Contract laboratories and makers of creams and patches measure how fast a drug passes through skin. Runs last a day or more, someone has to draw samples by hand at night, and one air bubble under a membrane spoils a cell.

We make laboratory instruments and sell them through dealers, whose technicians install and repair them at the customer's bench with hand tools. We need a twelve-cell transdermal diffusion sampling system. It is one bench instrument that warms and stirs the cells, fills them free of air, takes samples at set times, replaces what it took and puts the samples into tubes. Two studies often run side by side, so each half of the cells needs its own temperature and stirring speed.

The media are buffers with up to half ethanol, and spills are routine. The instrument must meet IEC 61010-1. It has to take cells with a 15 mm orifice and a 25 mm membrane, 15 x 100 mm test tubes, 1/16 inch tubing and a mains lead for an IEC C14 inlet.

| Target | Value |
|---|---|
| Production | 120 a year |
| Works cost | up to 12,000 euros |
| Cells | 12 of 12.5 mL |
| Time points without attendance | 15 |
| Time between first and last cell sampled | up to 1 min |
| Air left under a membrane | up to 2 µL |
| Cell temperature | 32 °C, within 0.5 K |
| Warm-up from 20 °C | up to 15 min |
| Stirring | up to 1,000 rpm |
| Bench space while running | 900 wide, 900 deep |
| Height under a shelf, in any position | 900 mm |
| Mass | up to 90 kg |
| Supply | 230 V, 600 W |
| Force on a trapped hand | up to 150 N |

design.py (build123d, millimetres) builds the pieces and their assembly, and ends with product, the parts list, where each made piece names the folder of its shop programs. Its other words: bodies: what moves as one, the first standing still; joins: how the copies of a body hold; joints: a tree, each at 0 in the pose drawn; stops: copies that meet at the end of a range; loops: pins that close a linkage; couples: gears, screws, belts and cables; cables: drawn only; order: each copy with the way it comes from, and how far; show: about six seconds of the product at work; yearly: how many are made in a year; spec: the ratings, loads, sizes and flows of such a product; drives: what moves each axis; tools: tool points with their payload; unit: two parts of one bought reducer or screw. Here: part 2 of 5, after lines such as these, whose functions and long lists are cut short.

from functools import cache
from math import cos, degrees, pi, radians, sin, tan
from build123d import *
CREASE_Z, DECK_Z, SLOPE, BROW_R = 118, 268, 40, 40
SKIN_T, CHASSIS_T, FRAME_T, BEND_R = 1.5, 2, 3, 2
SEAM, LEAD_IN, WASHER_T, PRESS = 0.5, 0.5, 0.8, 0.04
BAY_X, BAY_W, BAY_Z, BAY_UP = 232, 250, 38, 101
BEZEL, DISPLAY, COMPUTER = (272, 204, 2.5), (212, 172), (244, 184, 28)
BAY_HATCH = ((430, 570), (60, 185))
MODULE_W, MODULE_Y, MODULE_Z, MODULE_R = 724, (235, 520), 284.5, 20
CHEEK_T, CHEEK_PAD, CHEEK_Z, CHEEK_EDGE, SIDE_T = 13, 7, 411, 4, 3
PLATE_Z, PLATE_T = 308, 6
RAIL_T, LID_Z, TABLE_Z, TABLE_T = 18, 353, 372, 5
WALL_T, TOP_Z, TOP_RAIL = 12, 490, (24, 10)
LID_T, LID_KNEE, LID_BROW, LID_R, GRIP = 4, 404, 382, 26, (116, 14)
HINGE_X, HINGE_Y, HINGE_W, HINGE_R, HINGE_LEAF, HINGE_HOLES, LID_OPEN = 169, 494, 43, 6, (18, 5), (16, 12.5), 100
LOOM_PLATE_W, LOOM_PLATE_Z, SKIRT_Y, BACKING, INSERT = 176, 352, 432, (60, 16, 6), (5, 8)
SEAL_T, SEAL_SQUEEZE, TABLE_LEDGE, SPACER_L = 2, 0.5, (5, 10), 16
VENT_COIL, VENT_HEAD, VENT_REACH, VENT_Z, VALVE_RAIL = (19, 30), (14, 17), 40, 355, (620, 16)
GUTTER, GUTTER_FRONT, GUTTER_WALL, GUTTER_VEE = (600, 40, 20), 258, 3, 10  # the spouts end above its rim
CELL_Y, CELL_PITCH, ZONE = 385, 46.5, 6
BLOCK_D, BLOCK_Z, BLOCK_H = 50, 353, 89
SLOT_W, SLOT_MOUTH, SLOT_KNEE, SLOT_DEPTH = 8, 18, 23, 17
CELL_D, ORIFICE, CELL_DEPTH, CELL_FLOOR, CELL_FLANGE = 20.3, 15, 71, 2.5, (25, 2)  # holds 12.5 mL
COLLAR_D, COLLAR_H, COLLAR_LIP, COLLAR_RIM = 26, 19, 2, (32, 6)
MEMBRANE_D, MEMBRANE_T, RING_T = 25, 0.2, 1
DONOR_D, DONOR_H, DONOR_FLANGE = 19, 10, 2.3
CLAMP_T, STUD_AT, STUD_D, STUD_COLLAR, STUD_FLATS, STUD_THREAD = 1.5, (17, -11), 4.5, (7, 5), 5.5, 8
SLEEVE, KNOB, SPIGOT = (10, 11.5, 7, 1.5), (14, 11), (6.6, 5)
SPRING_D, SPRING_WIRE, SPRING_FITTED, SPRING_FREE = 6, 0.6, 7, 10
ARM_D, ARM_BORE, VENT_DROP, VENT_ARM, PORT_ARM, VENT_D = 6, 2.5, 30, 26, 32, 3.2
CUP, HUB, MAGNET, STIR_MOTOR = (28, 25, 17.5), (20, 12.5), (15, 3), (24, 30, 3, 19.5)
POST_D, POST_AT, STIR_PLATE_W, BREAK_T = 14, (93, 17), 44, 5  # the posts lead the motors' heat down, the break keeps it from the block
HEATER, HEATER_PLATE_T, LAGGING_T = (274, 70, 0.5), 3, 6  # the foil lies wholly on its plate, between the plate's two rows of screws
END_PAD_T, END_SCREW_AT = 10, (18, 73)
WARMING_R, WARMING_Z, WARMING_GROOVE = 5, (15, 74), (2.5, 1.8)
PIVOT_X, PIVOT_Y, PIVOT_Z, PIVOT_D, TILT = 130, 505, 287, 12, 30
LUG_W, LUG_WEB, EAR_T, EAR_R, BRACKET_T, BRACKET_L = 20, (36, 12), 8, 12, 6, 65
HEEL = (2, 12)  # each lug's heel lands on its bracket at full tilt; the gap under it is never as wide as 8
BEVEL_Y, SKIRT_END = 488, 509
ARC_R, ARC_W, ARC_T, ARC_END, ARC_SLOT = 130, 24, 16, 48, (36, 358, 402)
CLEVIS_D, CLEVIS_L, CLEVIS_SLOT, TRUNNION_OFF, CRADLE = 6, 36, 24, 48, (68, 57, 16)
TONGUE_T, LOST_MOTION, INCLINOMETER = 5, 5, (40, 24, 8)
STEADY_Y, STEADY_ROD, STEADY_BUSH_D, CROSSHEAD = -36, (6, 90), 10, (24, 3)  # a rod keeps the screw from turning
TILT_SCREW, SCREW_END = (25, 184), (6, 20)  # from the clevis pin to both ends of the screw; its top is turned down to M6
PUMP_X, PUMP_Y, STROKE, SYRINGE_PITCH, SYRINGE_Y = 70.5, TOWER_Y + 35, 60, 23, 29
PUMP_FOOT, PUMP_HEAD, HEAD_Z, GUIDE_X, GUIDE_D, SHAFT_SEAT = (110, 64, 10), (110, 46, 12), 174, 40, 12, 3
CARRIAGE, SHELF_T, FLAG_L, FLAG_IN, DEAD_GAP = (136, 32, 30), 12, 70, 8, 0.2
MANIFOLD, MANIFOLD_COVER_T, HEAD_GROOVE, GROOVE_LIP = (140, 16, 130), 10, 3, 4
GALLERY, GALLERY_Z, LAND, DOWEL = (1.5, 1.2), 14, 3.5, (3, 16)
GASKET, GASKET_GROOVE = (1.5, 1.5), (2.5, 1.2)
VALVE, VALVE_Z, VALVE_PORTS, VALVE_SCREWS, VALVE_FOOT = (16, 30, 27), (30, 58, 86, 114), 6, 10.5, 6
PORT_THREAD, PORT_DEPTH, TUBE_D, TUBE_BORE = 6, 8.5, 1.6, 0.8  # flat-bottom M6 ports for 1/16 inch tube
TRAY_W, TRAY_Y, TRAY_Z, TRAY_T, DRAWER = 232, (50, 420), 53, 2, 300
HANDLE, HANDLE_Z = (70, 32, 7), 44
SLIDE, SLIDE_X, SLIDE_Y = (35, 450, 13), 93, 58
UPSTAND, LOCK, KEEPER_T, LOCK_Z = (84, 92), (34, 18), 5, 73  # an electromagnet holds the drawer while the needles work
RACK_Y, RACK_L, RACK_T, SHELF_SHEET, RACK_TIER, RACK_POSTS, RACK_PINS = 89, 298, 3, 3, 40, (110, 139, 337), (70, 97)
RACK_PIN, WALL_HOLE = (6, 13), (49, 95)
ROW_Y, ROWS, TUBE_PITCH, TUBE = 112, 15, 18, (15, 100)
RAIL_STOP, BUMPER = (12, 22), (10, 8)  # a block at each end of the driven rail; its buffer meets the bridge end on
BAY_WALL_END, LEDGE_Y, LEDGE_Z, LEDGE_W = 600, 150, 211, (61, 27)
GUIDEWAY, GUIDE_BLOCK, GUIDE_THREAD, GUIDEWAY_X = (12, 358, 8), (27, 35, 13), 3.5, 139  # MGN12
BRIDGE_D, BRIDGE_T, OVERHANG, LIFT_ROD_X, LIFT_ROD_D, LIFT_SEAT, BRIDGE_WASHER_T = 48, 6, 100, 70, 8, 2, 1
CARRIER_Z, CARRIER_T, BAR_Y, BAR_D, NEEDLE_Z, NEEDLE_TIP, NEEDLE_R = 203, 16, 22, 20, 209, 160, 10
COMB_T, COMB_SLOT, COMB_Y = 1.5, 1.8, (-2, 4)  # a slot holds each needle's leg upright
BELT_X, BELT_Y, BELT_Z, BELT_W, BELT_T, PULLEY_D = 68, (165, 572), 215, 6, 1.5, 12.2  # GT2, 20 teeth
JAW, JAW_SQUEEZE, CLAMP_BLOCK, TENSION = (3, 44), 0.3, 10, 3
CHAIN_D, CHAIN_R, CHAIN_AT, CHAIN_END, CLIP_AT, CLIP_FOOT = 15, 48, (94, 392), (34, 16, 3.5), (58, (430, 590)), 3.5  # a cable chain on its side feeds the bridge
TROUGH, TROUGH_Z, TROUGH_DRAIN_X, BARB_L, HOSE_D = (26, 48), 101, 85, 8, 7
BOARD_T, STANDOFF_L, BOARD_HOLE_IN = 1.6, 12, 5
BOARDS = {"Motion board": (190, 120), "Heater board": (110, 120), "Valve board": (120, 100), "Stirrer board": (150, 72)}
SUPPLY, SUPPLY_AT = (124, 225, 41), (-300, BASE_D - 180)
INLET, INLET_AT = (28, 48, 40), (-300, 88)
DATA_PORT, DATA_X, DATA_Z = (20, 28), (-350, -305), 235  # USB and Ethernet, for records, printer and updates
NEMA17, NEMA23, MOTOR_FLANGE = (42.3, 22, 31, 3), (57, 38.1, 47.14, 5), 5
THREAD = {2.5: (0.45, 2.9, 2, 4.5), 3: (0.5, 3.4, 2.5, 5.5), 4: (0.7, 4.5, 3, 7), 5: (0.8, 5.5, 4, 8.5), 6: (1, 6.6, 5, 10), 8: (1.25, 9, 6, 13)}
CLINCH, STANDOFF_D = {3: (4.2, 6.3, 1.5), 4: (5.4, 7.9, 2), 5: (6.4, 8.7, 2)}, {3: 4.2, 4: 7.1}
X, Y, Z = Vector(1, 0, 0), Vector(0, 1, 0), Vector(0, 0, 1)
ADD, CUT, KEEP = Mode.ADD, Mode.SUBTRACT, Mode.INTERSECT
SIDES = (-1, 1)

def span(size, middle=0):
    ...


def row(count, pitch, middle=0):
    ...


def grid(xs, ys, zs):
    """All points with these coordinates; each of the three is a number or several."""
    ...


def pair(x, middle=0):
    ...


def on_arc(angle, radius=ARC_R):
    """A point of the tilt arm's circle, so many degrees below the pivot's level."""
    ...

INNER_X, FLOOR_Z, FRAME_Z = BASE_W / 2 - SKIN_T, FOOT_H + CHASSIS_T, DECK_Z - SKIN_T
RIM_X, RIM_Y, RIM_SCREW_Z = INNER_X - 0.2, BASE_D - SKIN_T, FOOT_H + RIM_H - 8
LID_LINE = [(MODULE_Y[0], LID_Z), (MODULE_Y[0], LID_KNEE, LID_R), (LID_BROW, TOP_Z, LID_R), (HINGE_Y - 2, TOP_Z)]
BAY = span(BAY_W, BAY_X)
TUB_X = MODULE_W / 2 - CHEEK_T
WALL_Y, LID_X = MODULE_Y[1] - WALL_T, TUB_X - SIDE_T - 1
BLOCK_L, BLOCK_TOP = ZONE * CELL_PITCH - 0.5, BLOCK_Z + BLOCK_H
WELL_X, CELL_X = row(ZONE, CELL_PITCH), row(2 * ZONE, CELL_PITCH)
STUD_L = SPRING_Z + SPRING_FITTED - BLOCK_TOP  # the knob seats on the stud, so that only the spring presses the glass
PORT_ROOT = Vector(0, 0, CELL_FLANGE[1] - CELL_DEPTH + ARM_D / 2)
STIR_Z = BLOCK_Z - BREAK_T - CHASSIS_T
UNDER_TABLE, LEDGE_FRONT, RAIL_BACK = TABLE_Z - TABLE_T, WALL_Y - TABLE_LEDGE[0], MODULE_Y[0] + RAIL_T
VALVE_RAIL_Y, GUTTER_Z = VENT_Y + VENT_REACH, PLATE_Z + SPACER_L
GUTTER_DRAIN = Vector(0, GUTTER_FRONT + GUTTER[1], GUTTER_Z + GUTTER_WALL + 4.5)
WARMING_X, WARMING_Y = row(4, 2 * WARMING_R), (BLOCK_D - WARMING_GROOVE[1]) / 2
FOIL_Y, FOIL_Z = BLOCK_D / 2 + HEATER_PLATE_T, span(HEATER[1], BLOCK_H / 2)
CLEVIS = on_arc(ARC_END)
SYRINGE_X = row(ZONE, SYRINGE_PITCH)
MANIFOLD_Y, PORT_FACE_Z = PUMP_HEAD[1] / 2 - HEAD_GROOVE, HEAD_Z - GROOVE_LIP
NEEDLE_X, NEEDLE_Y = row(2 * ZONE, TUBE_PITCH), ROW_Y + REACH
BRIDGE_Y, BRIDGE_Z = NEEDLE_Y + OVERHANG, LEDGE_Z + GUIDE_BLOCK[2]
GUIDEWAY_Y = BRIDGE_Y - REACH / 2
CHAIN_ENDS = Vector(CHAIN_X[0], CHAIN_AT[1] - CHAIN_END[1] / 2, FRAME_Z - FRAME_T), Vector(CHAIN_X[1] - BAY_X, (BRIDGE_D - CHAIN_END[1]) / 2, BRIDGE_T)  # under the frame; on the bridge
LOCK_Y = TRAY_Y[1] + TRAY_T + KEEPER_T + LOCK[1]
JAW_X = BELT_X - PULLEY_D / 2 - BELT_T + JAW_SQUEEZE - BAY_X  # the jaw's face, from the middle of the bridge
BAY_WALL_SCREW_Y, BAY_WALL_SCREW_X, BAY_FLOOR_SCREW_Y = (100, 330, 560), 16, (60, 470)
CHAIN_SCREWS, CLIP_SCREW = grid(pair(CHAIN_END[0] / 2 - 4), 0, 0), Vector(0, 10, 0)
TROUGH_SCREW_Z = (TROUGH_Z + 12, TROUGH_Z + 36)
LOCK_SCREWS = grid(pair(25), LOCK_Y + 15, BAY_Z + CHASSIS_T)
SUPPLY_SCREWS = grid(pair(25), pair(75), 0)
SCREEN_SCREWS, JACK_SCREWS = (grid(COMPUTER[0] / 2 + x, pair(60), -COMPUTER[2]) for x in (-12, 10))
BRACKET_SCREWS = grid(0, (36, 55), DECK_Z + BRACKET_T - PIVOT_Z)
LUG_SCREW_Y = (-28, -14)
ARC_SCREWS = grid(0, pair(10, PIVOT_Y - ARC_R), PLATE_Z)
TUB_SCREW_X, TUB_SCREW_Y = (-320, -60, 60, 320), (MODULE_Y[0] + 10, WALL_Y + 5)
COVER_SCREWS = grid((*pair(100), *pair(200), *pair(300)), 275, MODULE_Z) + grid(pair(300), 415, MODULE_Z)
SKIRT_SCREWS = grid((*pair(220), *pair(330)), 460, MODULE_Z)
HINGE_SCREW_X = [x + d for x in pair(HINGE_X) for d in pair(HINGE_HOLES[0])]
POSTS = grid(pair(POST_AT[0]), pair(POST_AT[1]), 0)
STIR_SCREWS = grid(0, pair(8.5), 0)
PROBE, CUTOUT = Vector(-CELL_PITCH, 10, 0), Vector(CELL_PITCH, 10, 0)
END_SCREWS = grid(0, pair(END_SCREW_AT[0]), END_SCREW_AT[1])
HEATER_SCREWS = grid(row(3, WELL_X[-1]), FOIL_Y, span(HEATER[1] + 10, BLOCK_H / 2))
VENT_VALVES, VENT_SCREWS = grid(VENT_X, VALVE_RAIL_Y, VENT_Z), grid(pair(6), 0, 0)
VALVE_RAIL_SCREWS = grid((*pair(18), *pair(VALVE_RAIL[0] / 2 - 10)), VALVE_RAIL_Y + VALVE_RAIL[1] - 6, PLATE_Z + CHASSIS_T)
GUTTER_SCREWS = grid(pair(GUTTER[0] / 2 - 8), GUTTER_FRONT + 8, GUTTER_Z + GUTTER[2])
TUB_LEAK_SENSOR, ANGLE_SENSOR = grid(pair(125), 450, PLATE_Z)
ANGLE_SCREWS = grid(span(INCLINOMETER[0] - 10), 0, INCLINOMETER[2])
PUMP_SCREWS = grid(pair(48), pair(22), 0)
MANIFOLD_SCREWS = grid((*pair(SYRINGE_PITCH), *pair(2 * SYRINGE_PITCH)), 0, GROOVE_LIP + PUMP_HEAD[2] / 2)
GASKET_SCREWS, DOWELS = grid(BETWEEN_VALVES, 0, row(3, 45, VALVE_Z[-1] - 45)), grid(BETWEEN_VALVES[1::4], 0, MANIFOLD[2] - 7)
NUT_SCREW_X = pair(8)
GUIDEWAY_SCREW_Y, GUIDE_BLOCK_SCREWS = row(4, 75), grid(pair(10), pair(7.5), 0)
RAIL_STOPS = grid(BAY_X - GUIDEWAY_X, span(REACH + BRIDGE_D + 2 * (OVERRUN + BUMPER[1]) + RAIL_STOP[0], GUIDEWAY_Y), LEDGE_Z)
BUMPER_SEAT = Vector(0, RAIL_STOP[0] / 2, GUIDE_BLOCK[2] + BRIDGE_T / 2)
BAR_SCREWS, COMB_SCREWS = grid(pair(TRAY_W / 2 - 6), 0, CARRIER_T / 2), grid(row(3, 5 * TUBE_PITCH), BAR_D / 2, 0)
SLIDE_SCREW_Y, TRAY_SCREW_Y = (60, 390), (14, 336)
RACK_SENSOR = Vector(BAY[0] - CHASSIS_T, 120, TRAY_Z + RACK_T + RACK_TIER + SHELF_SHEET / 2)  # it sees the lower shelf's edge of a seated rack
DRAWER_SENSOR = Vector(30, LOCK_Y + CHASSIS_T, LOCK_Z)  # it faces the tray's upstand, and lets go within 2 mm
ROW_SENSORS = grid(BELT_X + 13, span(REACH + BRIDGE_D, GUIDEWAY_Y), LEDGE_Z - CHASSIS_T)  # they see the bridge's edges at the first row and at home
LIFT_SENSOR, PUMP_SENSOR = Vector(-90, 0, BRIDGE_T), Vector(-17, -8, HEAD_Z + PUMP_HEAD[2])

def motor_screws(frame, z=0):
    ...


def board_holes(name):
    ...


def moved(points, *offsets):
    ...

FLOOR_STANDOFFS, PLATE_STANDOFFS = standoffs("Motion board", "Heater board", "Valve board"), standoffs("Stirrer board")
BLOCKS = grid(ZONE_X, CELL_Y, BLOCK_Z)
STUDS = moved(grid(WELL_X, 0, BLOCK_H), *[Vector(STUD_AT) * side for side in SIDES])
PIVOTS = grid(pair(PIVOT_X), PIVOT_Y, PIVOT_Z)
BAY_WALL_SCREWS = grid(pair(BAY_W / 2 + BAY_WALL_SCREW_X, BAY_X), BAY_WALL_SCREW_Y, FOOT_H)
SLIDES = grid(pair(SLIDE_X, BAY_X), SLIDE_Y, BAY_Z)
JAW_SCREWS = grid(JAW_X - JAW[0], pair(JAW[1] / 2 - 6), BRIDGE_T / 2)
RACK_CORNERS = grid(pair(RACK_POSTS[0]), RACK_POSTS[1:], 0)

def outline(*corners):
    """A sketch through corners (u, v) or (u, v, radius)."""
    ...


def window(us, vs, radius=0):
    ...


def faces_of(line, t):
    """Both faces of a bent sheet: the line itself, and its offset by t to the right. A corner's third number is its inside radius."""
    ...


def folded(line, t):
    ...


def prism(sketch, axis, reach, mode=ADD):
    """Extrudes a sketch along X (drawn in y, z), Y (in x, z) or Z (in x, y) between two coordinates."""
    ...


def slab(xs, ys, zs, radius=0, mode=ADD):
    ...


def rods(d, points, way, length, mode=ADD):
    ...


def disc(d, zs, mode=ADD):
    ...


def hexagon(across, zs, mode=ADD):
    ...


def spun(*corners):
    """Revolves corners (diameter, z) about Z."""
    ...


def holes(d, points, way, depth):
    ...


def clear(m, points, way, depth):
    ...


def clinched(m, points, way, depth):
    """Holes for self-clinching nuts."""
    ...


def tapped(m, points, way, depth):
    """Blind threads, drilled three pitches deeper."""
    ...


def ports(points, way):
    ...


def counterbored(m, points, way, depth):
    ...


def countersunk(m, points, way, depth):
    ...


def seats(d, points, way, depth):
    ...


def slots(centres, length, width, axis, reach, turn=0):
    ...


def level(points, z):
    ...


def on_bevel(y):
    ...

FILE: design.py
def make_overflow_gutter():
    """Open on top. Its rear wall is a shallow V, so that it runs empty whenever the module tilts."""
    with BuildPart() as gutter:
        top, half, front, apex = GUTTER_Z + GUTTER[2], GUTTER[0] / 2 - 16, GUTTER_FRONT + GUTTER_WALL, GUTTER_DRAIN.Y - BARB_L
        slab(span(GUTTER[0]), (GUTTER_FRONT, GUTTER_DRAIN.Y), (GUTTER_Z, top), 3)
        prism(outline((-half, front, 6.5), (half, front, 6.5), (half, apex - GUTTER_VEE, 6.5), (8, apex), (-8, apex), (-half, apex - GUTTER_VEE, 6.5)), Z, (GUTTER_Z + GUTTER_WALL, top), CUT)
        holes(8, GUTTER_DRAIN, -Y, BARB_L)
        clear(4, GUTTER_SCREWS, -Z, GUTTER[2])
    return gutter.part


def make_valve_rail():
    with BuildPart() as rail:
        behind = Y * CHASSIS_T
        prism(folded([(VALVE_RAIL_Y + VALVE_RAIL[1], PLATE_Z), (VALVE_RAIL_Y, PLATE_Z, BEND_R), (VALVE_RAIL_Y, VENT_Z + 8)], CHASSIS_T), X, span(VALVE_RAIL[0]))
        holes(4, moved(VENT_VALVES, behind), -Y, CHASSIS_T)  # for the leads
        clear(2.5, moved(moved(VENT_SCREWS, *VENT_VALVES), behind), -Y, CHASSIS_T)
        holes(HOSE_D + 5, (0, VALVE_RAIL_Y, GUTTER_DRAIN.Z), Y, CHASSIS_T)
        clear(4, VALVE_RAIL_SCREWS, -Z, CHASSIS_T)
    return rail.part


def make_base_plate():
    with BuildPart() as plate:
        through, under = (PLATE_Z - PLATE_T, PLATE_Z), PLATE_Z - PLATE_T
        slab(pair(TUB_X - CHEEK_PAD - 0.5), (MODULE_Y[0] + 3, MODULE_Y[1] - 2.5), through, 3)
        for side in SIDES:
            slab((side * 30, side * 280), (286, 350), through, 15, CUT)
        slab(pair(95), (425, 492), through, 15, CUT)
        clear(4, level(moved(POSTS, *BLOCKS), under) + grid(TUB_SCREW_X, TUB_SCREW_Y[0], under) + grid(TUB_SCREW_X[::3], TUB_SCREW_Y[1], under), Z, PLATE_T)
        clear(5, ARC_SCREWS + moved(grid(pair(PIVOT_X), LUG_SCREW_Y, PLATE_Z), Y * PIVOT_Y), -Z, PLATE_T)
        holes(4, level(COVER_SCREWS + SKIRT_SCREWS + VALVE_RAIL_SCREWS + GUTTER_SCREWS + moved(ANGLE_SCREWS, ANGLE_SENSOR), under), Z, PLATE_T)
        holes(STANDOFF_D[3], PLATE_STANDOFFS, Z, PLATE_T)
    return plate.part


COVER_X, COVER_TOP, COVER_BEND = pair(TUB_X - CHEEK_PAD - 0.6), PLATE_Z - 0.8, MODULE_R - SKIN_T


def make_bottom_cover():
    """Comes off forward while the module is tilted."""
    with BuildPart() as cover:
        prism(folded([(SKIRT_Y - SEAM, MODULE_Z), (MODULE_Y[0], MODULE_Z, COVER_BEND), (MODULE_Y[0], COVER_TOP)], SKIN_T), X, COVER_X)
        slab(span(ARC_W + 6), (PIVOT_Y - ARC_R - 22, SKIRT_Y + 9), (MODULE_Z, COVER_TOP), 4, CUT)
        clear(4, COVER_SCREWS, Z, SKIN_T)
        slots([(x, 345) for middle in pair(160) for x in row(16, 14, middle)], 40, 4, Z, (MODULE_Z, MODULE_Z + SKIN_T), 90)  # air intake
    return cover.part


def make_rear_skirt():
    with BuildPart() as skirt:
        prism(folded([on_bevel(SKIRT_END), (*on_bevel(BEVEL_Y), COVER_BEND), (SKIRT_Y, MODULE_Z)], SKIN_T), X, COVER_X)
        for pivot in PIVOTS:
            slab(span(54, pivot.X), (BEVEL_Y - 10, MODULE_Y[1]), (MODULE_Z, COVER_TOP), 4, CUT)
        clear(4, SKIRT_SCREWS, Z, SKIN_T)
    return skirt.part


def make_lid():
    with BuildPart() as lid:
        prism(folded(LID_LINE, LID_T), X, pair(LID_X))
        prism(window(span(GRIP[0]), (LID_Z - GRIP[1], LID_Z + GRIP[1]), 9), Y, (MODULE_Y[0], MODULE_Y[0] + LID_T), CUT)
        clear(4, grid(HINGE_SCREW_X, HINGE_Y - HINGE_HOLES[1], TOP_Z), -Z, LID_T)
    return lid.part


def make_tub_side():
    """Stands inside a cheek and follows the shut lid's outline."""
    with BuildPart() as side:
        front, knee, brow, _ = faces_of(LID_LINE, LID_T)[0]
        rail, notch, bottom = MODULE_Y[1] - TOP_RAIL[0], TOP_Z - TOP_RAIL[1], UNDER_TABLE - TABLE_LEDGE[1]
        prism(outline((front[0], UNDER_TABLE), knee, brow, (rail, TOP_Z), (rail, notch), (WALL_Y, notch), (WALL_Y, bottom), (RAIL_BACK, bottom), (RAIL_BACK, UNDER_TABLE)), X, (0, SIDE_T))
    return side.part


def make_hinge_backing():
    """Spreads a hinge's torque into the acrylic."""
    with BuildPart() as backing:
        slab(span(BACKING[0]), span(BACKING[1]), (0, BACKING[2]), 4)
        holes(4, grid(pair(HINGE_HOLES[0]), 0, 0), Z, BACKING[2])
    return backing.part


# ---------------------------------------------------------------- heater blocks, cells, stirrers
def warming_path():
    """Four legs and three half turns, drawn in x, z; both ends run out at the block's underside."""
    with BuildLine() as path:
        low, high = WARMING_Z
        for x, foot in zip(WARMING_X, (-WARMING_R, low, low, -WARMING_R)):
            Line((x, foot), (x, high))
        for x, z, turn in zip(WARMING_X, (high, low, high), (180, -180, 180)):
            CenterArc((x + WARMING_R, z), WARMING_R, 0, turn)
    return Wire(path.edges())


def warming_groove():
    with BuildSketch() as groove:
        trace(warming_path(), WARMING_GROOVE[0])
    return groove.sketch


def make_heater_block():
    with BuildPart() as block:
        slab(span(BLOCK_L), span(BLOCK_D), (0, BLOCK_H))
        wells = grid(WELL_X, 0, BLOCK_H)
        holes(CELL_D + 0.2, wells, -Z, CELL_DEPTH + CELL_FLOOR - CELL_FLANGE[1] - COLLAR_LIP + 0.2)
        seats(COLLAR_D, wells, -Z, COLLAR_H + 0.5)
        holes(CUP[0] + 0.5, level(wells, 0), Z, CUP[2])
        low, knee = BLOCK_H + COLLAR_LIP + PORT_ROOT.Z - ARM_D / 2 - 1, BLOCK_H - SLOT_KNEE
        half = [(SLOT_W / 2, low, 3.5), (SLOT_W / 2, knee, 20), (SLOT_MOUTH / 2, BLOCK_H, 5), (SLOT_MOUTH, BLOCK_H), (SLOT_MOUTH, BLOCK_H + 3)]
        slot = outline(*half, *[(-u, *rest) for u, *rest in half[::-1]])
        for x in WELL_X:
            prism(Pos(x, 0) * slot, Y, (-BLOCK_D / 2, SLOT_DEPTH - BLOCK_D / 2), CUT)
        tapped(4, STUDS, -Z, STUD_THREAD + 1.5)
        tapped(4, POSTS + [PROBE, CUTOUT], Z, 13)
        for side in SIDES:
            tapped(4, moved(END_SCREWS, X * side * BLOCK_L / 2), X * -side, 8)
        for x in WELL_X:
            prism(Pos(x, 0) * warming_groove(), Y, (BLOCK_D / 2 - WARMING_GROOVE[1], BLOCK_D / 2), CUT)
        tapped(3, moved(HEATER_SCREWS, -Y * HEATER_PLATE_T), -Y, 6.5)
    return block.part


def make_heater_plate():
    """Carries the foil, and shuts the lines into their grooves."""
    with BuildPart() as plate:
        prism(window(span(BLOCK_L), (0, BLOCK_H), 1), Y, (BLOCK_D / 2, FOIL_Y))
        clear(3, HEATER_SCREWS, -Y, HEATER_PLATE_T)
    return plate.part


def make_lagging():
    with BuildPart() as lagging:
        slab(span(BLOCK_L), (0, LAGGING_T), FOIL_Z)
    return lagging.part


def make_end_pad():
    with BuildPart() as pad:
        slab(span(END_PAD_T), span(BLOCK_D), (0, BLOCK_H))
        clear(4, moved(END_SCREWS, X * END_PAD_T / 2), -X, END_PAD_T)
    return pad.part


def make_cell_collar():
    with BuildPart() as collar:
        bore, seat, shank = CELL_D + 0.2, CELL_FLANGE[0] + 0.3, COLLAR_D - 0.1
        spun((bore, -COLLAR_H), (shank - 1, -COLLAR_H), (shank, 0.5 - COLLAR_H), (shank, 0), (COLLAR_RIM[0], 0), COLLAR_RIM, (seat, COLLAR_RIM[1]), (seat, COLLAR_LIP), (bore, COLLAR_LIP))
        slab(span(ARM_D + 1), (-COLLAR_RIM[0], 0), (-COLLAR_H, COLLAR_RIM[1]), mode=CUT)
    return collar.part


def make_dosing_ring():
    with BuildPart() as ring:
        disc(CELL_FLANGE[0], (0, RING_T))
        disc(ORIFICE, (0, RING_T), CUT)
    return ring.part


def make_donor_cap():
    with BuildPart() as cap:
        spun((0, -3), (ORIFICE - 1, -3), (ORIFICE - 0.2, -2.5), (ORIFICE - 0.2, 0), (DONOR_D, 0), (DONOR_D, 1.5), (DONOR_D - 1, 2), (0, 2))
    return cap.part


def make_clamp_plate():
    with BuildPart() as plate:
        ears = [Vector(STUD_AT) * side for side in SIDES]
        with BuildSketch():
            Circle(COLLAR_RIM[0] / 2)
            SlotCenterPoint((0, 0), STUD_AT, SLEEVE[0] + 1)
        extrude(amount=CLAMP_T)
        disc(DONOR_D + 0.5, (0, CLAMP_T), CUT)
        holes(STUD_D + 0.3, ears, Z, CLAMP_T)
    return plate.part


def stud_end(m, shoulder, way):
    """Corners of a thread with its relief, from the shoulder to the tip."""
    pitch = THREAD[m][0]
    return [(d, shoulder + way * s) for d, s in ((m - 1.5 * pitch, 0), (m - 1.5 * pitch, 2 * pitch), (m, 2 * pitch), (m, STUD_THREAD - 0.8 * pitch), (m - 1.6 * pitch, STUD_THREAD), (0, STUD_THREAD))]


def make_clamp_stud():
    with BuildPart() as stud:
        collar, high = STUD_COLLAR
        spun(*stud_end(4, 0, -1)[::-1], (collar, 0), (collar, high), (STUD_D, high), (STUD_D, STUD_L), *stud_end(3, STUD_L, 1))
        for side in SIDES:  # spanner flats
            slab(span(collar), (side * STUD_FLATS / 2, side * collar), (0, high), mode=CUT)
    return stud.part


def make_spring_sleeve():
    with BuildPart() as sleeve:
        d, high, bore, floor = SLEEVE
        disc(d, (0, high))
        disc(bore, (floor, high), CUT)
        disc(STUD_D + 0.3, (0, floor), CUT)
    return sleeve.part


def make_clamp_spring():
    with BuildPart() as spring:
        disc(SPRING_D, (0, SPRING_FITTED))
        disc(SPRING_D - 2 * SPRING_WIRE, (0, SPRING_FITTED), CUT)
    return spring.part


def make_clamp_knob():
    with BuildPart() as knob:
        (d, high), (neck, low) = KNOB, SPIGOT
        spun((0, 0), (neck, 0), (neck, low), (d - 1, low), (d, low + 0.5), (d, low + high - 0.5), (d - 1, low + high), (0, low + high))
        tapped(3, (0, 0, 0), Z, 12)
    return knob.part


def make_block_post():
    with BuildPart() as post:
        disc(POST_D, (0, STIR_Z - PLATE_Z))
        holes(5, (0, 0, 0), Z, STIR_Z - PLATE_Z)
    return post.part


def stirrer_sheet(t, bore):
    """What the stirrers' plate and the break over it have in common."""
    slab(span(BLOCK_L), span(STIR_PLATE_W), (0, t), 4)
    holes(bore, grid(WELL_X, 0, 0), Z, t)
    clear(4, POSTS, Z, t)
    holes(15, [PROBE, CUTOUT], Z, t)


def make_stirrer_plate():
    with BuildPart() as plate:
        stirrer_sheet(CHASSIS_T, 8.2)
        clear(2.5, moved(STIR_SCREWS, *grid(WELL_X, 0, 0)), Z, CHASSIS_T)
    return plate.part


def make_thermal_break():
    with BuildPart() as sheet:
        stirrer_sheet(BREAK_T, CUP[1] - 1)
    return sheet.part


def make_shield_cup():
    with BuildPart() as cup:
        disc(CUP[0], (0, CUP[2]))
        disc(CUP[1], (0, CUP[2]), CUT)
    return cup.part


def make_magnet_hub():
    with BuildPart() as hub:
        disc(HUB[0], (0, HUB[1]))
        disc(MAGNET[0] + 0.1, (HUB[1] - MAGNET[1], HUB[1]), CUT)
        disc(STIR_MOTOR[2] + 0.02, (0, HUB[1]), CUT)
        holes(3, (0, 0, 4), X, HUB[0] / 2)
    return hub.part


# ---------------------------------------------------------------- tilt axis
def make_pivot_bracket():
    with BuildPart() as bracket:
        base, half = DECK_Z - PIVOT_Z, LUG_W / 2 + 0.3
        top = base + BRACKET_T
        prism(outline((-EAR_R, base), (BRACKET_L, base), (BRACKET_L, top), (EAR_R, top, 5.5), (EAR_R, 0), (-EAR_R, 0)), X, pair(half + EAR_T))
        rods(2 * EAR_R, -X * (half + EAR_T), X, 2 * (half + EAR_T))
        slab(pair(half), (-EAR_R, BRACKET_L), (top, EAR_R), mode=CUT)
        seats(PIVOT_D, -X * (half + EAR_T), X, 2 * (half + EAR_T))
        clear(5, BRACKET_SCREWS, -Z, BRACKET_T)
    return bracket.part


def make_pivot_lug():
    with BuildPart() as lug:
        top, sole = PLATE_Z - PLATE_T - PIVOT_Z, DECK_Z + BRACKET_T - PIVOT_Z
        heel = [tuple(Vector(y, sole).rotate(Axis.Z, TILT))[:2] for y in HEEL]
        front, under, boss = -LUG_WEB[0], top - LUG_WEB[1], heel[0][1]  # the boss is round about the pin, so that no gap closes there
        prism(outline((front, top), (front, under, 2), (boss, under, 3), (boss, boss, -boss - 0.3), *heel, (EAR_R, top)), X, span(LUG_W))
        seats(PIVOT_D + 2, X * LUG_W / 2, -X, LUG_W)
        tapped(5, grid(0, LUG_SCREW_Y, top), -Z, 8)
    return lug.part


def make_pin(d, grip, groove, clip):
    """A headed pin with a groove for an E-clip; z = 0 is under the head."""
    with BuildPart() as pin:
        shank, end = d - 0.04, -grip - 3.5
        spun((0, 2), (d + 3, 2), (d + 4, 1.5), (d + 4, 0), (shank, 0), (shank, end + 0.6), (shank - 1.2, end), (0, end))
        disc(d, (-grip - clip, -grip), CUT)
        disc(groove, (-grip - clip, -grip))
    return pin.part


PIVOT_PIN, CLEVIS_PIN = (PIVOT_D, LUG_W + 2 * EAR_T + 0.8, 9, 1.15), (CLEVIS_D, 2 * CLEVIS_D + 0.2, 4, 0.8)


def make_pivot_pin():
    return make_pin(*PIVOT_PIN)


def make_clevis_pin():
    return make_pin(*CLEVIS_PIN)


def make_tilt_arm():
    with BuildPart() as arm:
        top, middle, end = PLATE_Z - PLATE_T, PIVOT_Y - ARC_R, ARC_END + degrees(LOST_MOTION / ARC_R)
        start, half_way, pin, tail = [(p.Y, p.Z) for p in map(on_arc, (-2, ARC_END / 2, ARC_END, end))]
        with BuildSketch(Plane.YZ):
            SlotArc(Edge.make_three_point_arc(start, half_way, tail), ARC_T)
            SlotCenterPoint((Vector(pin) + Vector(tail)) / 2, pin, CLEVIS_D + 0.1, mode=CUT)
            with Locations((middle, top - 7)):
                Rectangle(34, 14)
        extrude(amount=ARC_W / 2, both=True)
        fillet([e for e in arm.edges().filter_by(Axis.X) if abs(e.center().Z - top + 14) < 0.01 and abs(e.center().Y - middle) < 12], 5.5)
        for side in SIDES:
            holes(36, CLEVIS + X * side * TONGUE_T / 2, X * side, ARC_W)
        tapped(5, level(ARC_SCREWS, top), -Z, 8)
    return arm.part


def make_motor_cradle():
    with BuildPart() as cradle:
        under = -CRADLE[2] / 2
        slab(span(CRADLE[0]), (STEADY_Y - STEADY_BUSH_D, CRADLE[1] / 2), span(CRADLE[2]), 4)
        seats(NEMA23[1] + 0.1, Z * under, Z, CRADLE[2])
        seats(STEADY_BUSH_D, Vector(0, STEADY_Y, under), Z, CRADLE[2])
        holes(NEMA23[3], motor_screws(NEMA23, under), Z, CRADLE[2])
        holes(6, -X * CRADLE[0] / 2, X, CRADLE[0])  # tapped through both walls, for ISO 7379 shoulder screws
    return cradle.part


def make_crosshead():
    """Spans the cradle's bore, and lands on the cradle 1 mm past level."""
    with BuildPart() as crosshead:
        wide, thick = CROSSHEAD
        slab(span(wide), (STEADY_Y - 6, wide), (0, thick), 5)
        holes(SCREW_END[0] + 0.2, (0, 0, 0), Z, thick)
        clear(3, (0, STEADY_Y, 0), Z, thick)
    return crosshead.part


# ---------------------------------------------------------------- syringe pumps
def make_pump_foot():
    with BuildPart() as foot:
        slab(span(PUMP_FOOT[0]), span(PUMP_FOOT[1]), (0, PUMP_FOOT[2]), 4)
        seats(NEMA23[1] + 0.1, (0, 0, 0), Z, PUMP_FOOT[2])
        holes(NEMA23[3], motor_screws(NEMA23), Z, PUMP_FOOT[2])
        holes(4, PUMP_SCREWS, Z, PUMP_FOOT[2])
        shafts = grid(pair(GUIDE_X), 0, 0)
        seats(GUIDE_D + 0.02, level(shafts, PUMP_FOOT[2]), -Z, SHAFT_SEAT)
        clear(5, shafts, Z, PUMP_FOOT[2])
        holes(10.5, shafts, Z, SHAFT_SEAT)  # for a button head
    return foot.part


def make_pump_head():
    with BuildPart() as head:
        slab(span(PUMP_HEAD[0]), span(PUMP_HEAD[1]), (0, PUMP_HEAD[2]), 3)
        seats(19.02, Z * PUMP_HEAD[2], -Z, 6)  # for a 626 bearing, set in retaining compound
        disc(16, (0, PUMP_HEAD[2]), CUT)
        seats(GUIDE_D + 0.02, grid(pair(GUIDE_X), 0, 0), Z, SHAFT_SEAT)
        clear(5, grid(pair(GUIDE_X), 0, 0), Z, PUMP_HEAD[2])
        holes(4, level([PUMP_SENSOR], 0), Z, PUMP_HEAD[2])
        tapped(4, moved(MANIFOLD_SCREWS, (0, PUMP_HEAD[1] / 2, -GROOVE_LIP)), -Y, 12.5)
    return head.part


def make_pump_carriage():
    with BuildPart() as carriage:
        slab(span(CARRIAGE[0]), (-CARRIAGE[1] / 2, SYRINGE_Y + 9), (0, CARRIAGE[2]), 4)
        slab(span(CARRIAGE[0]), (CARRIAGE[1] / 2, SYRINGE_Y + 9), (SHELF_T, CARRIAGE[2]), mode=CUT)
        seats(GUIDE_D + 4, grid(pair(GUIDE_X), 0, CARRIAGE[2]), -Z, CARRIAGE[2])
        disc(10.4, (0, CARRIAGE[2]), CUT)
        clear(3, grid(NUT_SCREW_X, 0, 0), Z, CARRIAGE[2])
        counterbored(3, grid(SYRINGE_X, SYRINGE_Y, 0), Z, SHELF_T)
        tapped(4, level([PUMP_SENSOR], CARRIAGE[2]), -Z, FLAG_IN + 4)
    return carriage.part

def valve_points(shift, y, rows=VALVE_Z):
    return grid([x + shift for x in SYRINGE_X], y, rows)


def gallery(width):
    """A syringe's upright gallery, or a band round it, drawn in x, z."""
    with BuildSketch() as sketch, Locations((0, (GALLERY_Z + VALVE_Z[-1]) / 2)):
        SlotCenterToCenter(VALVE_Z[-1] - GALLERY_Z, width, rotation=90)
    return sketch.sketch


def gasket_band(width):
    """A band in the middle of the gasket's groove, which runs round a gallery and round each of its four line ports."""
    middle = LAND + GASKET_GROOVE[0]
    with BuildSketch() as sketch:
        for across, mode in ((middle + width, ADD), (middle - width, CUT)):
            add(gallery(across), mode=mode)
            with Locations(*[(VALVE_PORTS, z) for z in VALVE_Z]):
                Circle(across / 2, mode=mode)
    return sketch.sketch


def make_manifold():
    """Each syringe feeds one gallery; four valves open it to the cell, the medium, the needle or the air. The groove on the pump's head takes the thrust."""
    with BuildPart() as manifold:
        wide, deep, high = MANIFOLD
        slab(span(wide), (0, deep), (0, high))
        slab(span(wide), (0, HEAD_GROOVE), (GROOVE_LIP, GROOVE_LIP + PUMP_HEAD[2] + 0.05), mode=CUT)
        mouths = grid(SYRINGE_X, SYRINGE_Y - MANIFOLD_Y, 0)
        for x in SYRINGE_X:
            prism(Pos(x, 0) * gasket_band(GASKET_GROOVE[0]), Y, (deep - GASKET_GROOVE[1], deep), CUT)
            prism(Pos(x, 0) * gallery(GALLERY[0]), Y, (deep - GALLERY[1], deep), CUT)
        ports(mouths, Z)
        holes(2, mouths, Z, GALLERY_Z + 1)
        holes(1.3, grid(SYRINGE_X, deep, GALLERY_Z), -Y, deep - mouths[0].Y)
        ports(valve_points(VALVE_PORTS, 0), Y)
        holes(1.5, valve_points(VALVE_PORTS, deep), -Y, deep)
        tapped(3, moved(GASKET_SCREWS, Y * deep), -Y, 11.5)
        holes(DOWEL[0] - 0.02, DOWELS, Y, deep)
        clear(4, MANIFOLD_SCREWS, Y, deep)
    return manifold.part


def make_gallery_gasket():
    with BuildPart() as gasket:
        prism(gasket_band(GASKET[0]), Y, (0, GASKET[1]))
    return gasket.part


def make_manifold_cover():
    with BuildPart() as cover:
        slab(span(MANIFOLD[0]), (0, MANIFOLD_COVER_T), (0, MANIFOLD[2]))
        holes(1.5, valve_points(0, 0) + valve_points(VALVE_PORTS, 0), Y, MANIFOLD_COVER_T)
        tapped(2.5, moved(valve_points(VALVE_PORTS / 2, MANIFOLD_COVER_T), Z * VALVE_SCREWS, -Z * VALVE_SCREWS), -Y, 7)
        clear(3, GASKET_SCREWS, Y, MANIFOLD_COVER_T)
        holes(DOWEL[0] + 0.1, DOWELS, Y, MANIFOLD_COVER_T)
        clear(4, MANIFOLD_SCREWS, Y, MANIFOLD_COVER_T)
    return cover.part


# ---------------------------------------------------------------- fraction collector
def bay_wall(side):
    """A wall of the bay, with its foot and its ledge for the guideway folded outward."""
    x, out, ledge = BAY[side > 0], X * side, LEDGE_W[side > 0]
    line = [(x + side * 26, FLOOR_Z), (x, FLOOR_Z, BEND_R), (x, LEDGE_Z, BEND_R), (x + side * ledge, LEDGE_Z)]
    prism(folded(line[::side], CHASSIS_T), Y, (2, BAY_WALL_END))
    brow, knee = LEDGE_Z - 8, CREASE_Z - 0.8
    prism(outline((0, knee - 2 * tan(radians(SLOPE))), (2 + (brow - knee) / tan(radians(SLOPE)), brow), (LEDGE_Y, brow, 2), (LEDGE_Y, LEDGE_Z), (0, LEDGE_Z)), X, pair(80, x), CUT)
    slab(pair(80, x), (0, 10), (FLOOR_Z, FLOOR_Z + 8), mode=CUT)
    clinched(4, level([p for p in BAY_WALL_SCREWS if (p.X - BAY_X) * side > 0], FLOOR_Z), Z, CHASSIS_T)
    clear(4, grid(x, BAY_FLOOR_SCREW_Y, RIM_SCREW_Z) + grid(x, NEEDLE_Y, TROUGH_SCREW_Z), out, CHASSIS_T)
    clinched(3, moved(grid(BAY_X + side * GUIDEWAY_X, GUIDEWAY_SCREW_Y, LEDGE_Z), Y * GUIDEWAY_Y), -Z, CHASSIS_T)


def make_left_bay_wall():
    with BuildPart() as wall:
        bay_wall(-1)
        motor = Vector(BELT_X, BELT_Y[1])
        for d, centres in ((NEMA17[1] + 0.4, [motor]), (THREAD[3][1], moved(motor_screws(NEMA17), motor))):  # the motor slides to tighten the belt
            slots(centres, d + 2 * TENSION, d, Z, (LEDGE_Z - CHASSIS_T, LEDGE_Z), 90)
        clinched(4, (BELT_X, BELT_Y[0], LEDGE_Z), -Z, CHASSIS_T)
        clinched(4, ROW_SENSORS, Z, CHASSIS_T)
        clear(4, RAIL_STOPS, -Z, CHASSIS_T)
        clinched(4, RACK_SENSOR, X, CHASSIS_T)
    return wall.part


def make_right_bay_wall():
    with BuildPart() as wall:
        bay_wall(1)
        prism(window(*BAY_HATCH, 10), X, (BAY[1], BAY[1] + CHASSIS_T), CUT)
        holes(5, (BAY[1], *WALL_HOLE), X, CHASSIS_T)
    return wall.part


def make_bay_floor():
    with BuildPart() as floor:
        prism(folded([(BAY[0], FLOOR_Z), (BAY[0], BAY_Z, BEND_R), (BAY[1], BAY_Z, BEND_R), (BAY[1], FLOOR_Z)], CHASSIS_T), Y, (2, SLIDE_Y + SLIDE[1] + 2))
        for side, x in zip(SIDES, BAY):
            clinched(4, grid(x, BAY_FLOOR_SCREW_Y, RIM_SCREW_Z), X * -side, CHASSIS_T)
        clear(4, moved(grid(0, SLIDE_SCREW_Y, 0), *SLIDES), -Z, CHASSIS_T)
        clinched(4, moved(level(LOCK_SCREWS, BAY_Z), X * BAY_X), -Z, CHASSIS_T)
    return floor.part


def make_lock_bracket():
    with BuildPart() as bracket:
        prism(folded([(LOCK_Y + 24, BAY_Z), (LOCK_Y, BAY_Z, BEND_R), (LOCK_Y, UPSTAND[1])], CHASSIS_T), X, span(UPSTAND[0]))
        clear(4, (0, LOCK_Y, LOCK_Z), Y, CHASSIS_T)
        clinched(4, DRAWER_SENSOR, -Y, CHASSIS_T)
        clear(4, LOCK_SCREWS, -Z, CHASSIS_T)
    return bracket.part


def make_tray():
    with BuildPart() as tray:
        (left, right), (front, back), hem = span(TRAY_W), TRAY_Y, BAY_Z + 3
        prism(folded([(left, hem), (left, TRAY_Z, BEND_R), (right, TRAY_Z, BEND_R), (right, hem)], TRAY_T), Y, (front + 5, back - 5))
        prism(folded([(front, hem - 1), (front, TRAY_Z, BEND_R), (front + 20, TRAY_Z)], TRAY_T), X, (left + 5, right - 5))
        prism(folded([(back - 20, TRAY_Z), (back, TRAY_Z, BEND_R), (back, UPSTAND[1])], TRAY_T), X, span(UPSTAND[0]))
        clear(4, (0, back, LOCK_Z), Y, TRAY_T)
        slots([(0, front + 21)], 114, 16, Z, (TRAY_Z - TRAY_T, TRAY_Z))
        clear(3, grid(span(HANDLE[0]), front, HANDLE_Z), Y, TRAY_T)
        clear(3, grid(pair(RACK_PINS[0]), RACK_PINS[1], TRAY_Z), -Z, TRAY_T)
        clear(3, moved(grid(pair(SLIDE_X), TRAY_SCREW_Y, TRAY_Z), Y * SLIDE_Y), -Z, TRAY_T)
    return tray.part


def make_rack_base():
    with BuildPart() as base:
        slab(span(TRAY_W), (RACK_Y, RACK_Y + RACK_L), (0, RACK_T), 4)
        holes(RACK_PIN[0] + 0.2, grid(pair(RACK_PINS[0]), (RACK_PINS[1], 2 * RACK_Y + RACK_L - RACK_PINS[1]), 0), Z, RACK_T)  # it seats either way round
        countersunk(3, RACK_CORNERS, Z, RACK_T)
    return base.part


def make_rack_shelf():
    with BuildPart() as shelf:
        with BuildSketch():
            add(window(span(TRAY_W), (RACK_Y, RACK_Y + RACK_L), 4))
            with Locations((0, ROW_Y + (ROWS - 1) * TUBE_PITCH / 2)), GridLocations(TUBE_PITCH, TUBE_PITCH, 2 * ZONE, ROWS):
                Circle(TUBE[0] / 2 + 0.25, mode=CUT)
        extrude(amount=SHELF_SHEET)
        clear(3, RACK_CORNERS, Z, SHELF_SHEET)
    return shelf.part


def make_rack_pin():
    with BuildPart() as pin:
        d, high = RACK_PIN
        spun((0, 0), (d, 0), (d, high - 2), (d / 2, high), (0, high))
        tapped(3, (0, 0, 0), Z, 7.5)
    return pin.part


def make_waste_trough():
    with BuildPart() as trough:
        slab(span(BAY_W), span(TROUGH[0]), (0, TROUGH[1]))
        slab(span(BAY_W - 32), span(TROUGH[0] - 8), (BARB_L, TROUGH[1]), 6.5, CUT)
        holes(8, (TROUGH_DRAIN_X, 0, 0), Z, BARB_L)
        for side in SIDES:
            tapped(4, moved(grid(side * BAY_W / 2, 0, TROUGH_SCREW_Z), -Z * TROUGH_Z), X * -side, 10)
    return trough.part


def make_rail_stop():
    """The rail's end keeps it from turning."""
    with BuildPart() as block:
        side, high = RAIL_STOP
        slab(span(side), span(side), (0, high))
        tapped(4, (0, 0, 0), Z, 8)
        holes(4, BUMPER_SEAT, -Y, side)
    return block.part


def make_bridge():
    with BuildPart() as bridge:
        slab((JAW_X + CLAMP_BLOCK, GUIDEWAY_X + 15), span(BRIDGE_D), (0, BRIDGE_T), 2)
        disc(NEMA17[1] + 0.6, (0, BRIDGE_T), CUT)
        clear(3, moved(GUIDE_BLOCK_SCREWS, X * GUIDEWAY_X, -X * GUIDEWAY_X) + motor_screws(NEMA17), Z, BRIDGE_T)
        tapped(3, moved(JAW_SCREWS, X * (JAW[0] + CLAMP_BLOCK)), X, 8.5)
        seats(LIFT_ROD_D + 0.02, grid(pair(LIFT_ROD_X), 0, 0), Z, LIFT_SEAT)
        clear(4, grid(pair(LIFT_ROD_X), 0, 0), Z, BRIDGE_T)
        holes(3, moved(CHAIN_SCREWS, CHAIN_ENDS[1]), -Z, BRIDGE_T)
        holes(4, LIFT_SENSOR, -Z, BRIDGE_T)
    return bridge.part


JAW_Z = (BELT_Z - 1 - BRIDGE_Z, BRIDGE_T + 2)


def make_belt_clamp():
    with BuildPart() as clamp:
        slab((JAW_X, JAW_X + CLAMP_BLOCK), span(JAW[1]), JAW_Z)
        slab((JAW_X, JAW_X + BELT_T - JAW_SQUEEZE), span(JAW[1]), (JAW_Z[0], JAW_Z[0] + BELT_W + 1.5), mode=CUT)
        clear(3, JAW_SCREWS, X, JAW[0] + CLAMP_BLOCK)
    return clamp.part


def make_belt_jaw():
    with BuildPart() as jaw:
        prism(window(span(JAW[1]), JAW_Z, 1), X, (JAW_X - JAW[0], JAW_X))
        clear(3, JAW_SCREWS, X, JAW[0])
    return jaw.part


def make_needle_carrier():
    with BuildPart() as carrier:
        half, front = TRAY_W / 2, BAR_Y + BAR_D - OVERHANG
        prism(outline((-half, front), (12 - half, front), (12 - half, -15, 10), (half - 12, -15, 10), (half - 12, front), (half, front), (half, 15, 8), (-half, 15, 8)), Z, (0, CARRIER_T))
        seats(LIFT_ROD_D + 4, grid(pair(LIFT_ROD_X), 0, CARRIER_T), -Z, CARRIER_T)
        disc(10.4, (0, CARRIER_T), CUT)
        clear(3, grid(NUT_SCREW_X, 0, 0), Z, CARRIER_T)
        tapped(4, moved(BAR_SCREWS, Y * front), Y, 11.5)
    return carrier.part


def make_needle_bar():
    """Twelve unions: each needle is held by a ferrule from the front, and its line by one from the rear."""
    with BuildPart() as bar:
        mouths = grid(NEEDLE_X, 0, NEEDLE_Z - CARRIER_Z)
        slab(span(TRAY_W), (0, BAR_D), (0, CARRIER_T))
        ports(mouths, Y)
        ports(moved(mouths, Y * BAR_D), -Y)
        holes(1.3, mouths, Y, BAR_D)
        clear(4, BAR_SCREWS, Y, BAR_D)
        tapped(3, COMB_SCREWS, Z, 8)
    return bar.part


def make_needle_comb():
    with BuildPart() as comb:
        front, root = (y - BAR_Y for y in COMB_Y)
        slab(span(TRAY_W), (front, BAR_D), (-COMB_T, 0), 2)
        slots([(x, front) for x in NEEDLE_X], 2 * (root - front), COMB_SLOT, Z, (-COMB_T, 0), 90)
        clear(3, COMB_SCREWS, -Z, COMB_T)
    return comb.part


NEEDLE_SHANK = BAR_Y + PORT_DEPTH  # it bottoms in its port


def make_needle():
    with BuildPart() as needle:
        with BuildLine() as path:
            FilletPolyline((0, 0, 0), (0, 0, NEEDLE_Z - NEEDLE_TIP), (0, NEEDLE_SHANK, NEEDLE_Z - NEEDLE_TIP), radius=NEEDLE_R)
        with BuildSketch():
            Circle(TUBE_D / 2)
            Circle(TUBE_BORE / 2, mode=CUT)
        sweep(path=path.line)
    return needle.part


# ---------------------------------------------------------------- circuit boards
def make_board(name):
    with BuildPart() as board:
        slab(*map(span, BOARDS[name]), (0, BOARD_T))
        holes(3.2, board_holes(name), Z, BOARD_T)
    return board.part


def make_motion_board():
    return make_board("Motion board")


def make_heater_board():
    return make_board("Heater board")


def make_valve_board():
    return make_board("Valve board")


def make_stirrer_board():
    return make_board("Stirrer board")


# ---------------------------------------------------------------- standard parts
@cache
def make_screw(name):
    """ISO 4762 cap, ISO 7380 button, ISO 10642 countersunk and ISO 4026 set screws, and ISO 4017 bolts."""
    kind, size = name.split(" M")
    m, length = map(float, size.split("x"))
    pitch, _, key, head = THREAD[m]
    tip = [(0, -length), (m - 1.4 * pitch, -length), (m, 0.7 * pitch - length)]
    top, crown = {"ISO4762": (m, [(m, 0), (head, 0), (head, 0.9 * m), (head - 0.2 * m, m)]),
                  "ISO7380": (0.55 * m, [(m, 0), (1.9 * m, 0), (1.9 * m, 0.08 * m), (1.65 * m, 0.27 * m), (0.9 * m, 0.55 * m)]),
                  "ISO10642": (0, [(m, -0.62 * m), (2.24 * m, 0)])}.get(kind, (0, [(m, 0)]))
    with BuildPart() as screw:
        spun(*tip, *crown, (0, top))
        if kind == "ISO4017":
            hexagon(head, (0, 0.7 * m))
        else:
            hexagon({"ISO4762": key, "ISO4026": m / 2}.get(kind, m * 0.65), (top - 0.4 * m, top), CUT)
    return screw.part


def make_nut(m, across, high):
    with BuildPart() as nut:
        hexagon(across, (0, high))
        disc(m, (0, high), CUT)
    return nut.part


def make_clinch_nut(m):
    with BuildPart() as nut:
        shank, body, high = CLINCH[m]
        spun((m, -0.9), (shank, -0.9), (shank, 0), (body, 0), (body, high), (m, high))
    return nut.part


def make_earth_stud():
    with BuildPart() as stud:
        spun((0, 0), (4, 0), (4, 7.5), (3.1, 8), (0, 8))
    return stud.part


def make_ring(outside, bore, high):
    with BuildPart() as ring:
        disc(outside, (0, high))
        if bore:
            disc(bore, (0, high), CUT)
    return ring.part


def make_e_clip(groove, outside, thick):
    with BuildPart() as clip:
        disc(outside, (0, thick))
        disc(groove, (0, thick), CUT)
        slab((0, outside), span(0.84 * groove), (0, thick), mode=CUT)
    return clip.part


def make_dowel():
    with BuildPart() as dowel:
        d, length = DOWEL
        spun((0, 0), (d - 0.6, 0), (d, 0.3), (d, length - 0.3), (d - 0.6, length), (0, length))
    return dowel.part


def make_insert():
    with BuildPart() as insert:
        disc(INSERT[0], (-INSERT[1], 0))
        disc(4, (-INSERT[1], 0), CUT)
    return insert.part


def make_flanged_bush():
    with BuildPart() as bush:
        spun((8.05, 0), (15, 0), (15, 1.5), (10 + PRESS, 1.5), (10 + PRESS, 4), (8.05, 4))
    return bush.part


def make_shoulder_screw():
    with BuildPart() as screw:
        spun((0, -17), (6, -17), (6, -6), (8, -6), (8, 0), (13, 0), (13, 5.5), (0, 5.5))
        hexagon(4, (2.5, 5.5), CUT)
    return screw.part


def make_hex_standoff(m, across, length):
    with BuildPart() as standoff:
        hexagon(across, (0, length))
        disc(m, (length, length + 6))
        disc(m, (0, 9), CUT)
    return standoff.part


def make_guide_shaft(d, length, m):
    with BuildPart() as shaft:
        spun((0, 0), (d - 1, 0), (d, 0.5), (d, length - 0.5), (d - 1, length), (0, length))
        holes(m, (0, 0, 0), Z, 3 * m)
        holes(m, (0, 0, length), -Z, 3 * m)
    return shaft.part


def make_stud_part(d, high, m, stud):
    """A round body on z = 0 with a threaded stud below it."""
    with BuildPart() as part:
        spun((0, -stud), (m, -stud), (m, 0), (d, 0), (d, high, min(3, d / 8)), (0, high))
    return part.part


def make_box(size, radius=0):
    with BuildPart() as box:
        slab(span(size[0]), span(size[1]), (0, size[2]), radius)
    return box.part


# ---------------------------------------------------------------- bought units
def make_touch_glass():
    with BuildPart() as glass:
        slab(span(BEZEL[0]), span(BEZEL[1]), (0, BEZEL[2]), 8)
        slab(*map(span, DISPLAY), (0, BEZEL[2]), mode=CUT)
    return glass.part


COMPUTER_THREADS = [Vector(side * p.X, p.Y, p.Z) for side in SIDES for p in SCREEN_SCREWS]


def make_panel_computer():
    with BuildPart() as computer:
        slab(span(COMPUTER[0]), span(COMPUTER[1]), (-COMPUTER[2], 0), 3)
        slab(*map(span, DISPLAY), (0, BEZEL[2] - 0.2))
        holes(4, COMPUTER_THREADS, Z, 8)
    return computer.part


def make_button_body():
    with BuildPart() as body:
        spun((0, -30), (16, -30), (16, 0), (19, 0), (19, 1), (17, 2), (11, 2), (11, -4), (0, -4))
    return body.part


def make_power_supply():
    with BuildPart() as supply:
        slab(span(SUPPLY[0]), span(SUPPLY[1]), (0, SUPPLY[2]))
        slab(span(SUPPLY[0] - 8), (SUPPLY[1] / 2 - 16, SUPPLY[1] / 2), (22, SUPPLY[2]), mode=CUT)  # terminal strip
        holes(58, (0, -50, SUPPLY[2]), -Z, 3)
        holes(4, SUPPLY_SCREWS, Z, 8)
    return supply.part


def make_fan(size):
    with BuildPart() as fan:
        side, deep, square, screw = size
        slab(span(side), span(side), (0, deep), 4)
        disc(0.95 * side, (0, deep), CUT)
        disc(0.4 * side, (1, deep))
        for k in range(7):
            with Locations(Rot(0, 0, k * 360 / 7) * Pos(0.31 * side, 0, 0.44 * deep) * Rot(35, 0, 0)):
                Box(0.28 * side, 0.7 * deep, 1)
        slab(span(side - 1), span(side / 16), (deep - 1.5, deep))
        clear(screw, grid(span(square), span(square), 0), Z, deep)
    return fan.part


def make_mains_inlet():
    with BuildPart() as inlet:
        slab(span(48), span(INLET[1] + 10), (0, 3), 6)
        slab(span(INLET[0]), span(INLET[1]), (-INLET[2], 0), 2)
        prism(outline((-12, -20), (12, -20), (12, -8), (7, -3), (-7, -3), (-12, -8)), Z, (-14, 3), CUT)  # IEC 60320 C14
        rods(2.5, [Vector(-7, -13, -14), Vector(7, -13, -14), Vector(0, -9, -14)], Z, 13)
        slab(span(20), (8, 20), (3, 6), 1)
        clear(3, grid(pair(20), 0, 0), Z, 3)
    return inlet.part


def medium_bores():
    return [Vector(4.5 * cos(k * pi / 3), 4.5 * sin(k * pi / 3), 0) for k in range(ZONE)]


def make_medium_inlet():
    with BuildPart() as inlet:
        spun((0, -16), (16, -16), (16, 0), (22, 0), (22, 4), (18, 4), (18, 14), (0, 14))
        holes(TUBE_D + 0.1, level(medium_bores(), -16), Z, 30)
    return inlet.part


def make_waste_outlet():
    with BuildPart() as outlet:
        spun((4, -20), (6, -20), (6, -10), (8, -10), (8, 0), (13, 0), (13, 4), (6, 4), (6, 16), (4, 16))
    return outlet.part


def make_data_port(socket):
    with BuildPart() as port:
        (d, length), (wide, high, deep) = DATA_PORT, socket
        spun((0, -length), (d, -length), (d, 0), (d + 6, 0), (d + 6, 3), (0, 3))
        slab(span(wide), span(high), (3 - deep, 3), mode=CUT)
    return port.part


def make_inclinometer():
    with BuildPart() as sensor:
        wide, deep, high = INCLINOMETER
        slab(span(wide), span(deep), (0, high), 3)
        clear(4, ANGLE_SCREWS, -Z, high)
    return sensor.part


def make_hose_barb():
    with BuildPart() as barb:
        spun((4.5, -BARB_L), (8, -BARB_L), (8, 0), (12, 0), (12, 3), (6, 3), (6, 10), (4.5, 10))
    return barb.part


def make_port_fitting():
    with BuildPart() as fitting:
        spun((TUBE_D, -PORT_DEPTH), (4, -PORT_DEPTH), (4.6, -5.5), (PORT_THREAD, -5.5), (PORT_THREAD, 2), (8, 2), (8, 10), (TUBE_D, 10))
    return fitting.part


def make_earth_lug():
    with BuildPart() as lug:
        disc(9, (0, 0.8))
        slab((-14, 0), span(4), (0, 0.8))
        slab((-14, -7), span(4), (0, 4))
        disc(4.3, (0, 0.8), CUT)
    return lug.part


def make_cable_clip():
    with BuildPart() as clip:
        slab(span(30), span(12), (-10, 0), 1)
        slab(span(10), (0, CLIP_SCREW.Y + 5), (-CLIP_FOOT, 0), 1)
        slab(span(26), span(12), (-8.3, -4.7), mode=CUT)
        slab((13, 15), span(12), (-6, -4.7), mode=CUT)
        clear(3, CLIP_SCREW, -Z, CLIP_FOOT)
    return clip.part
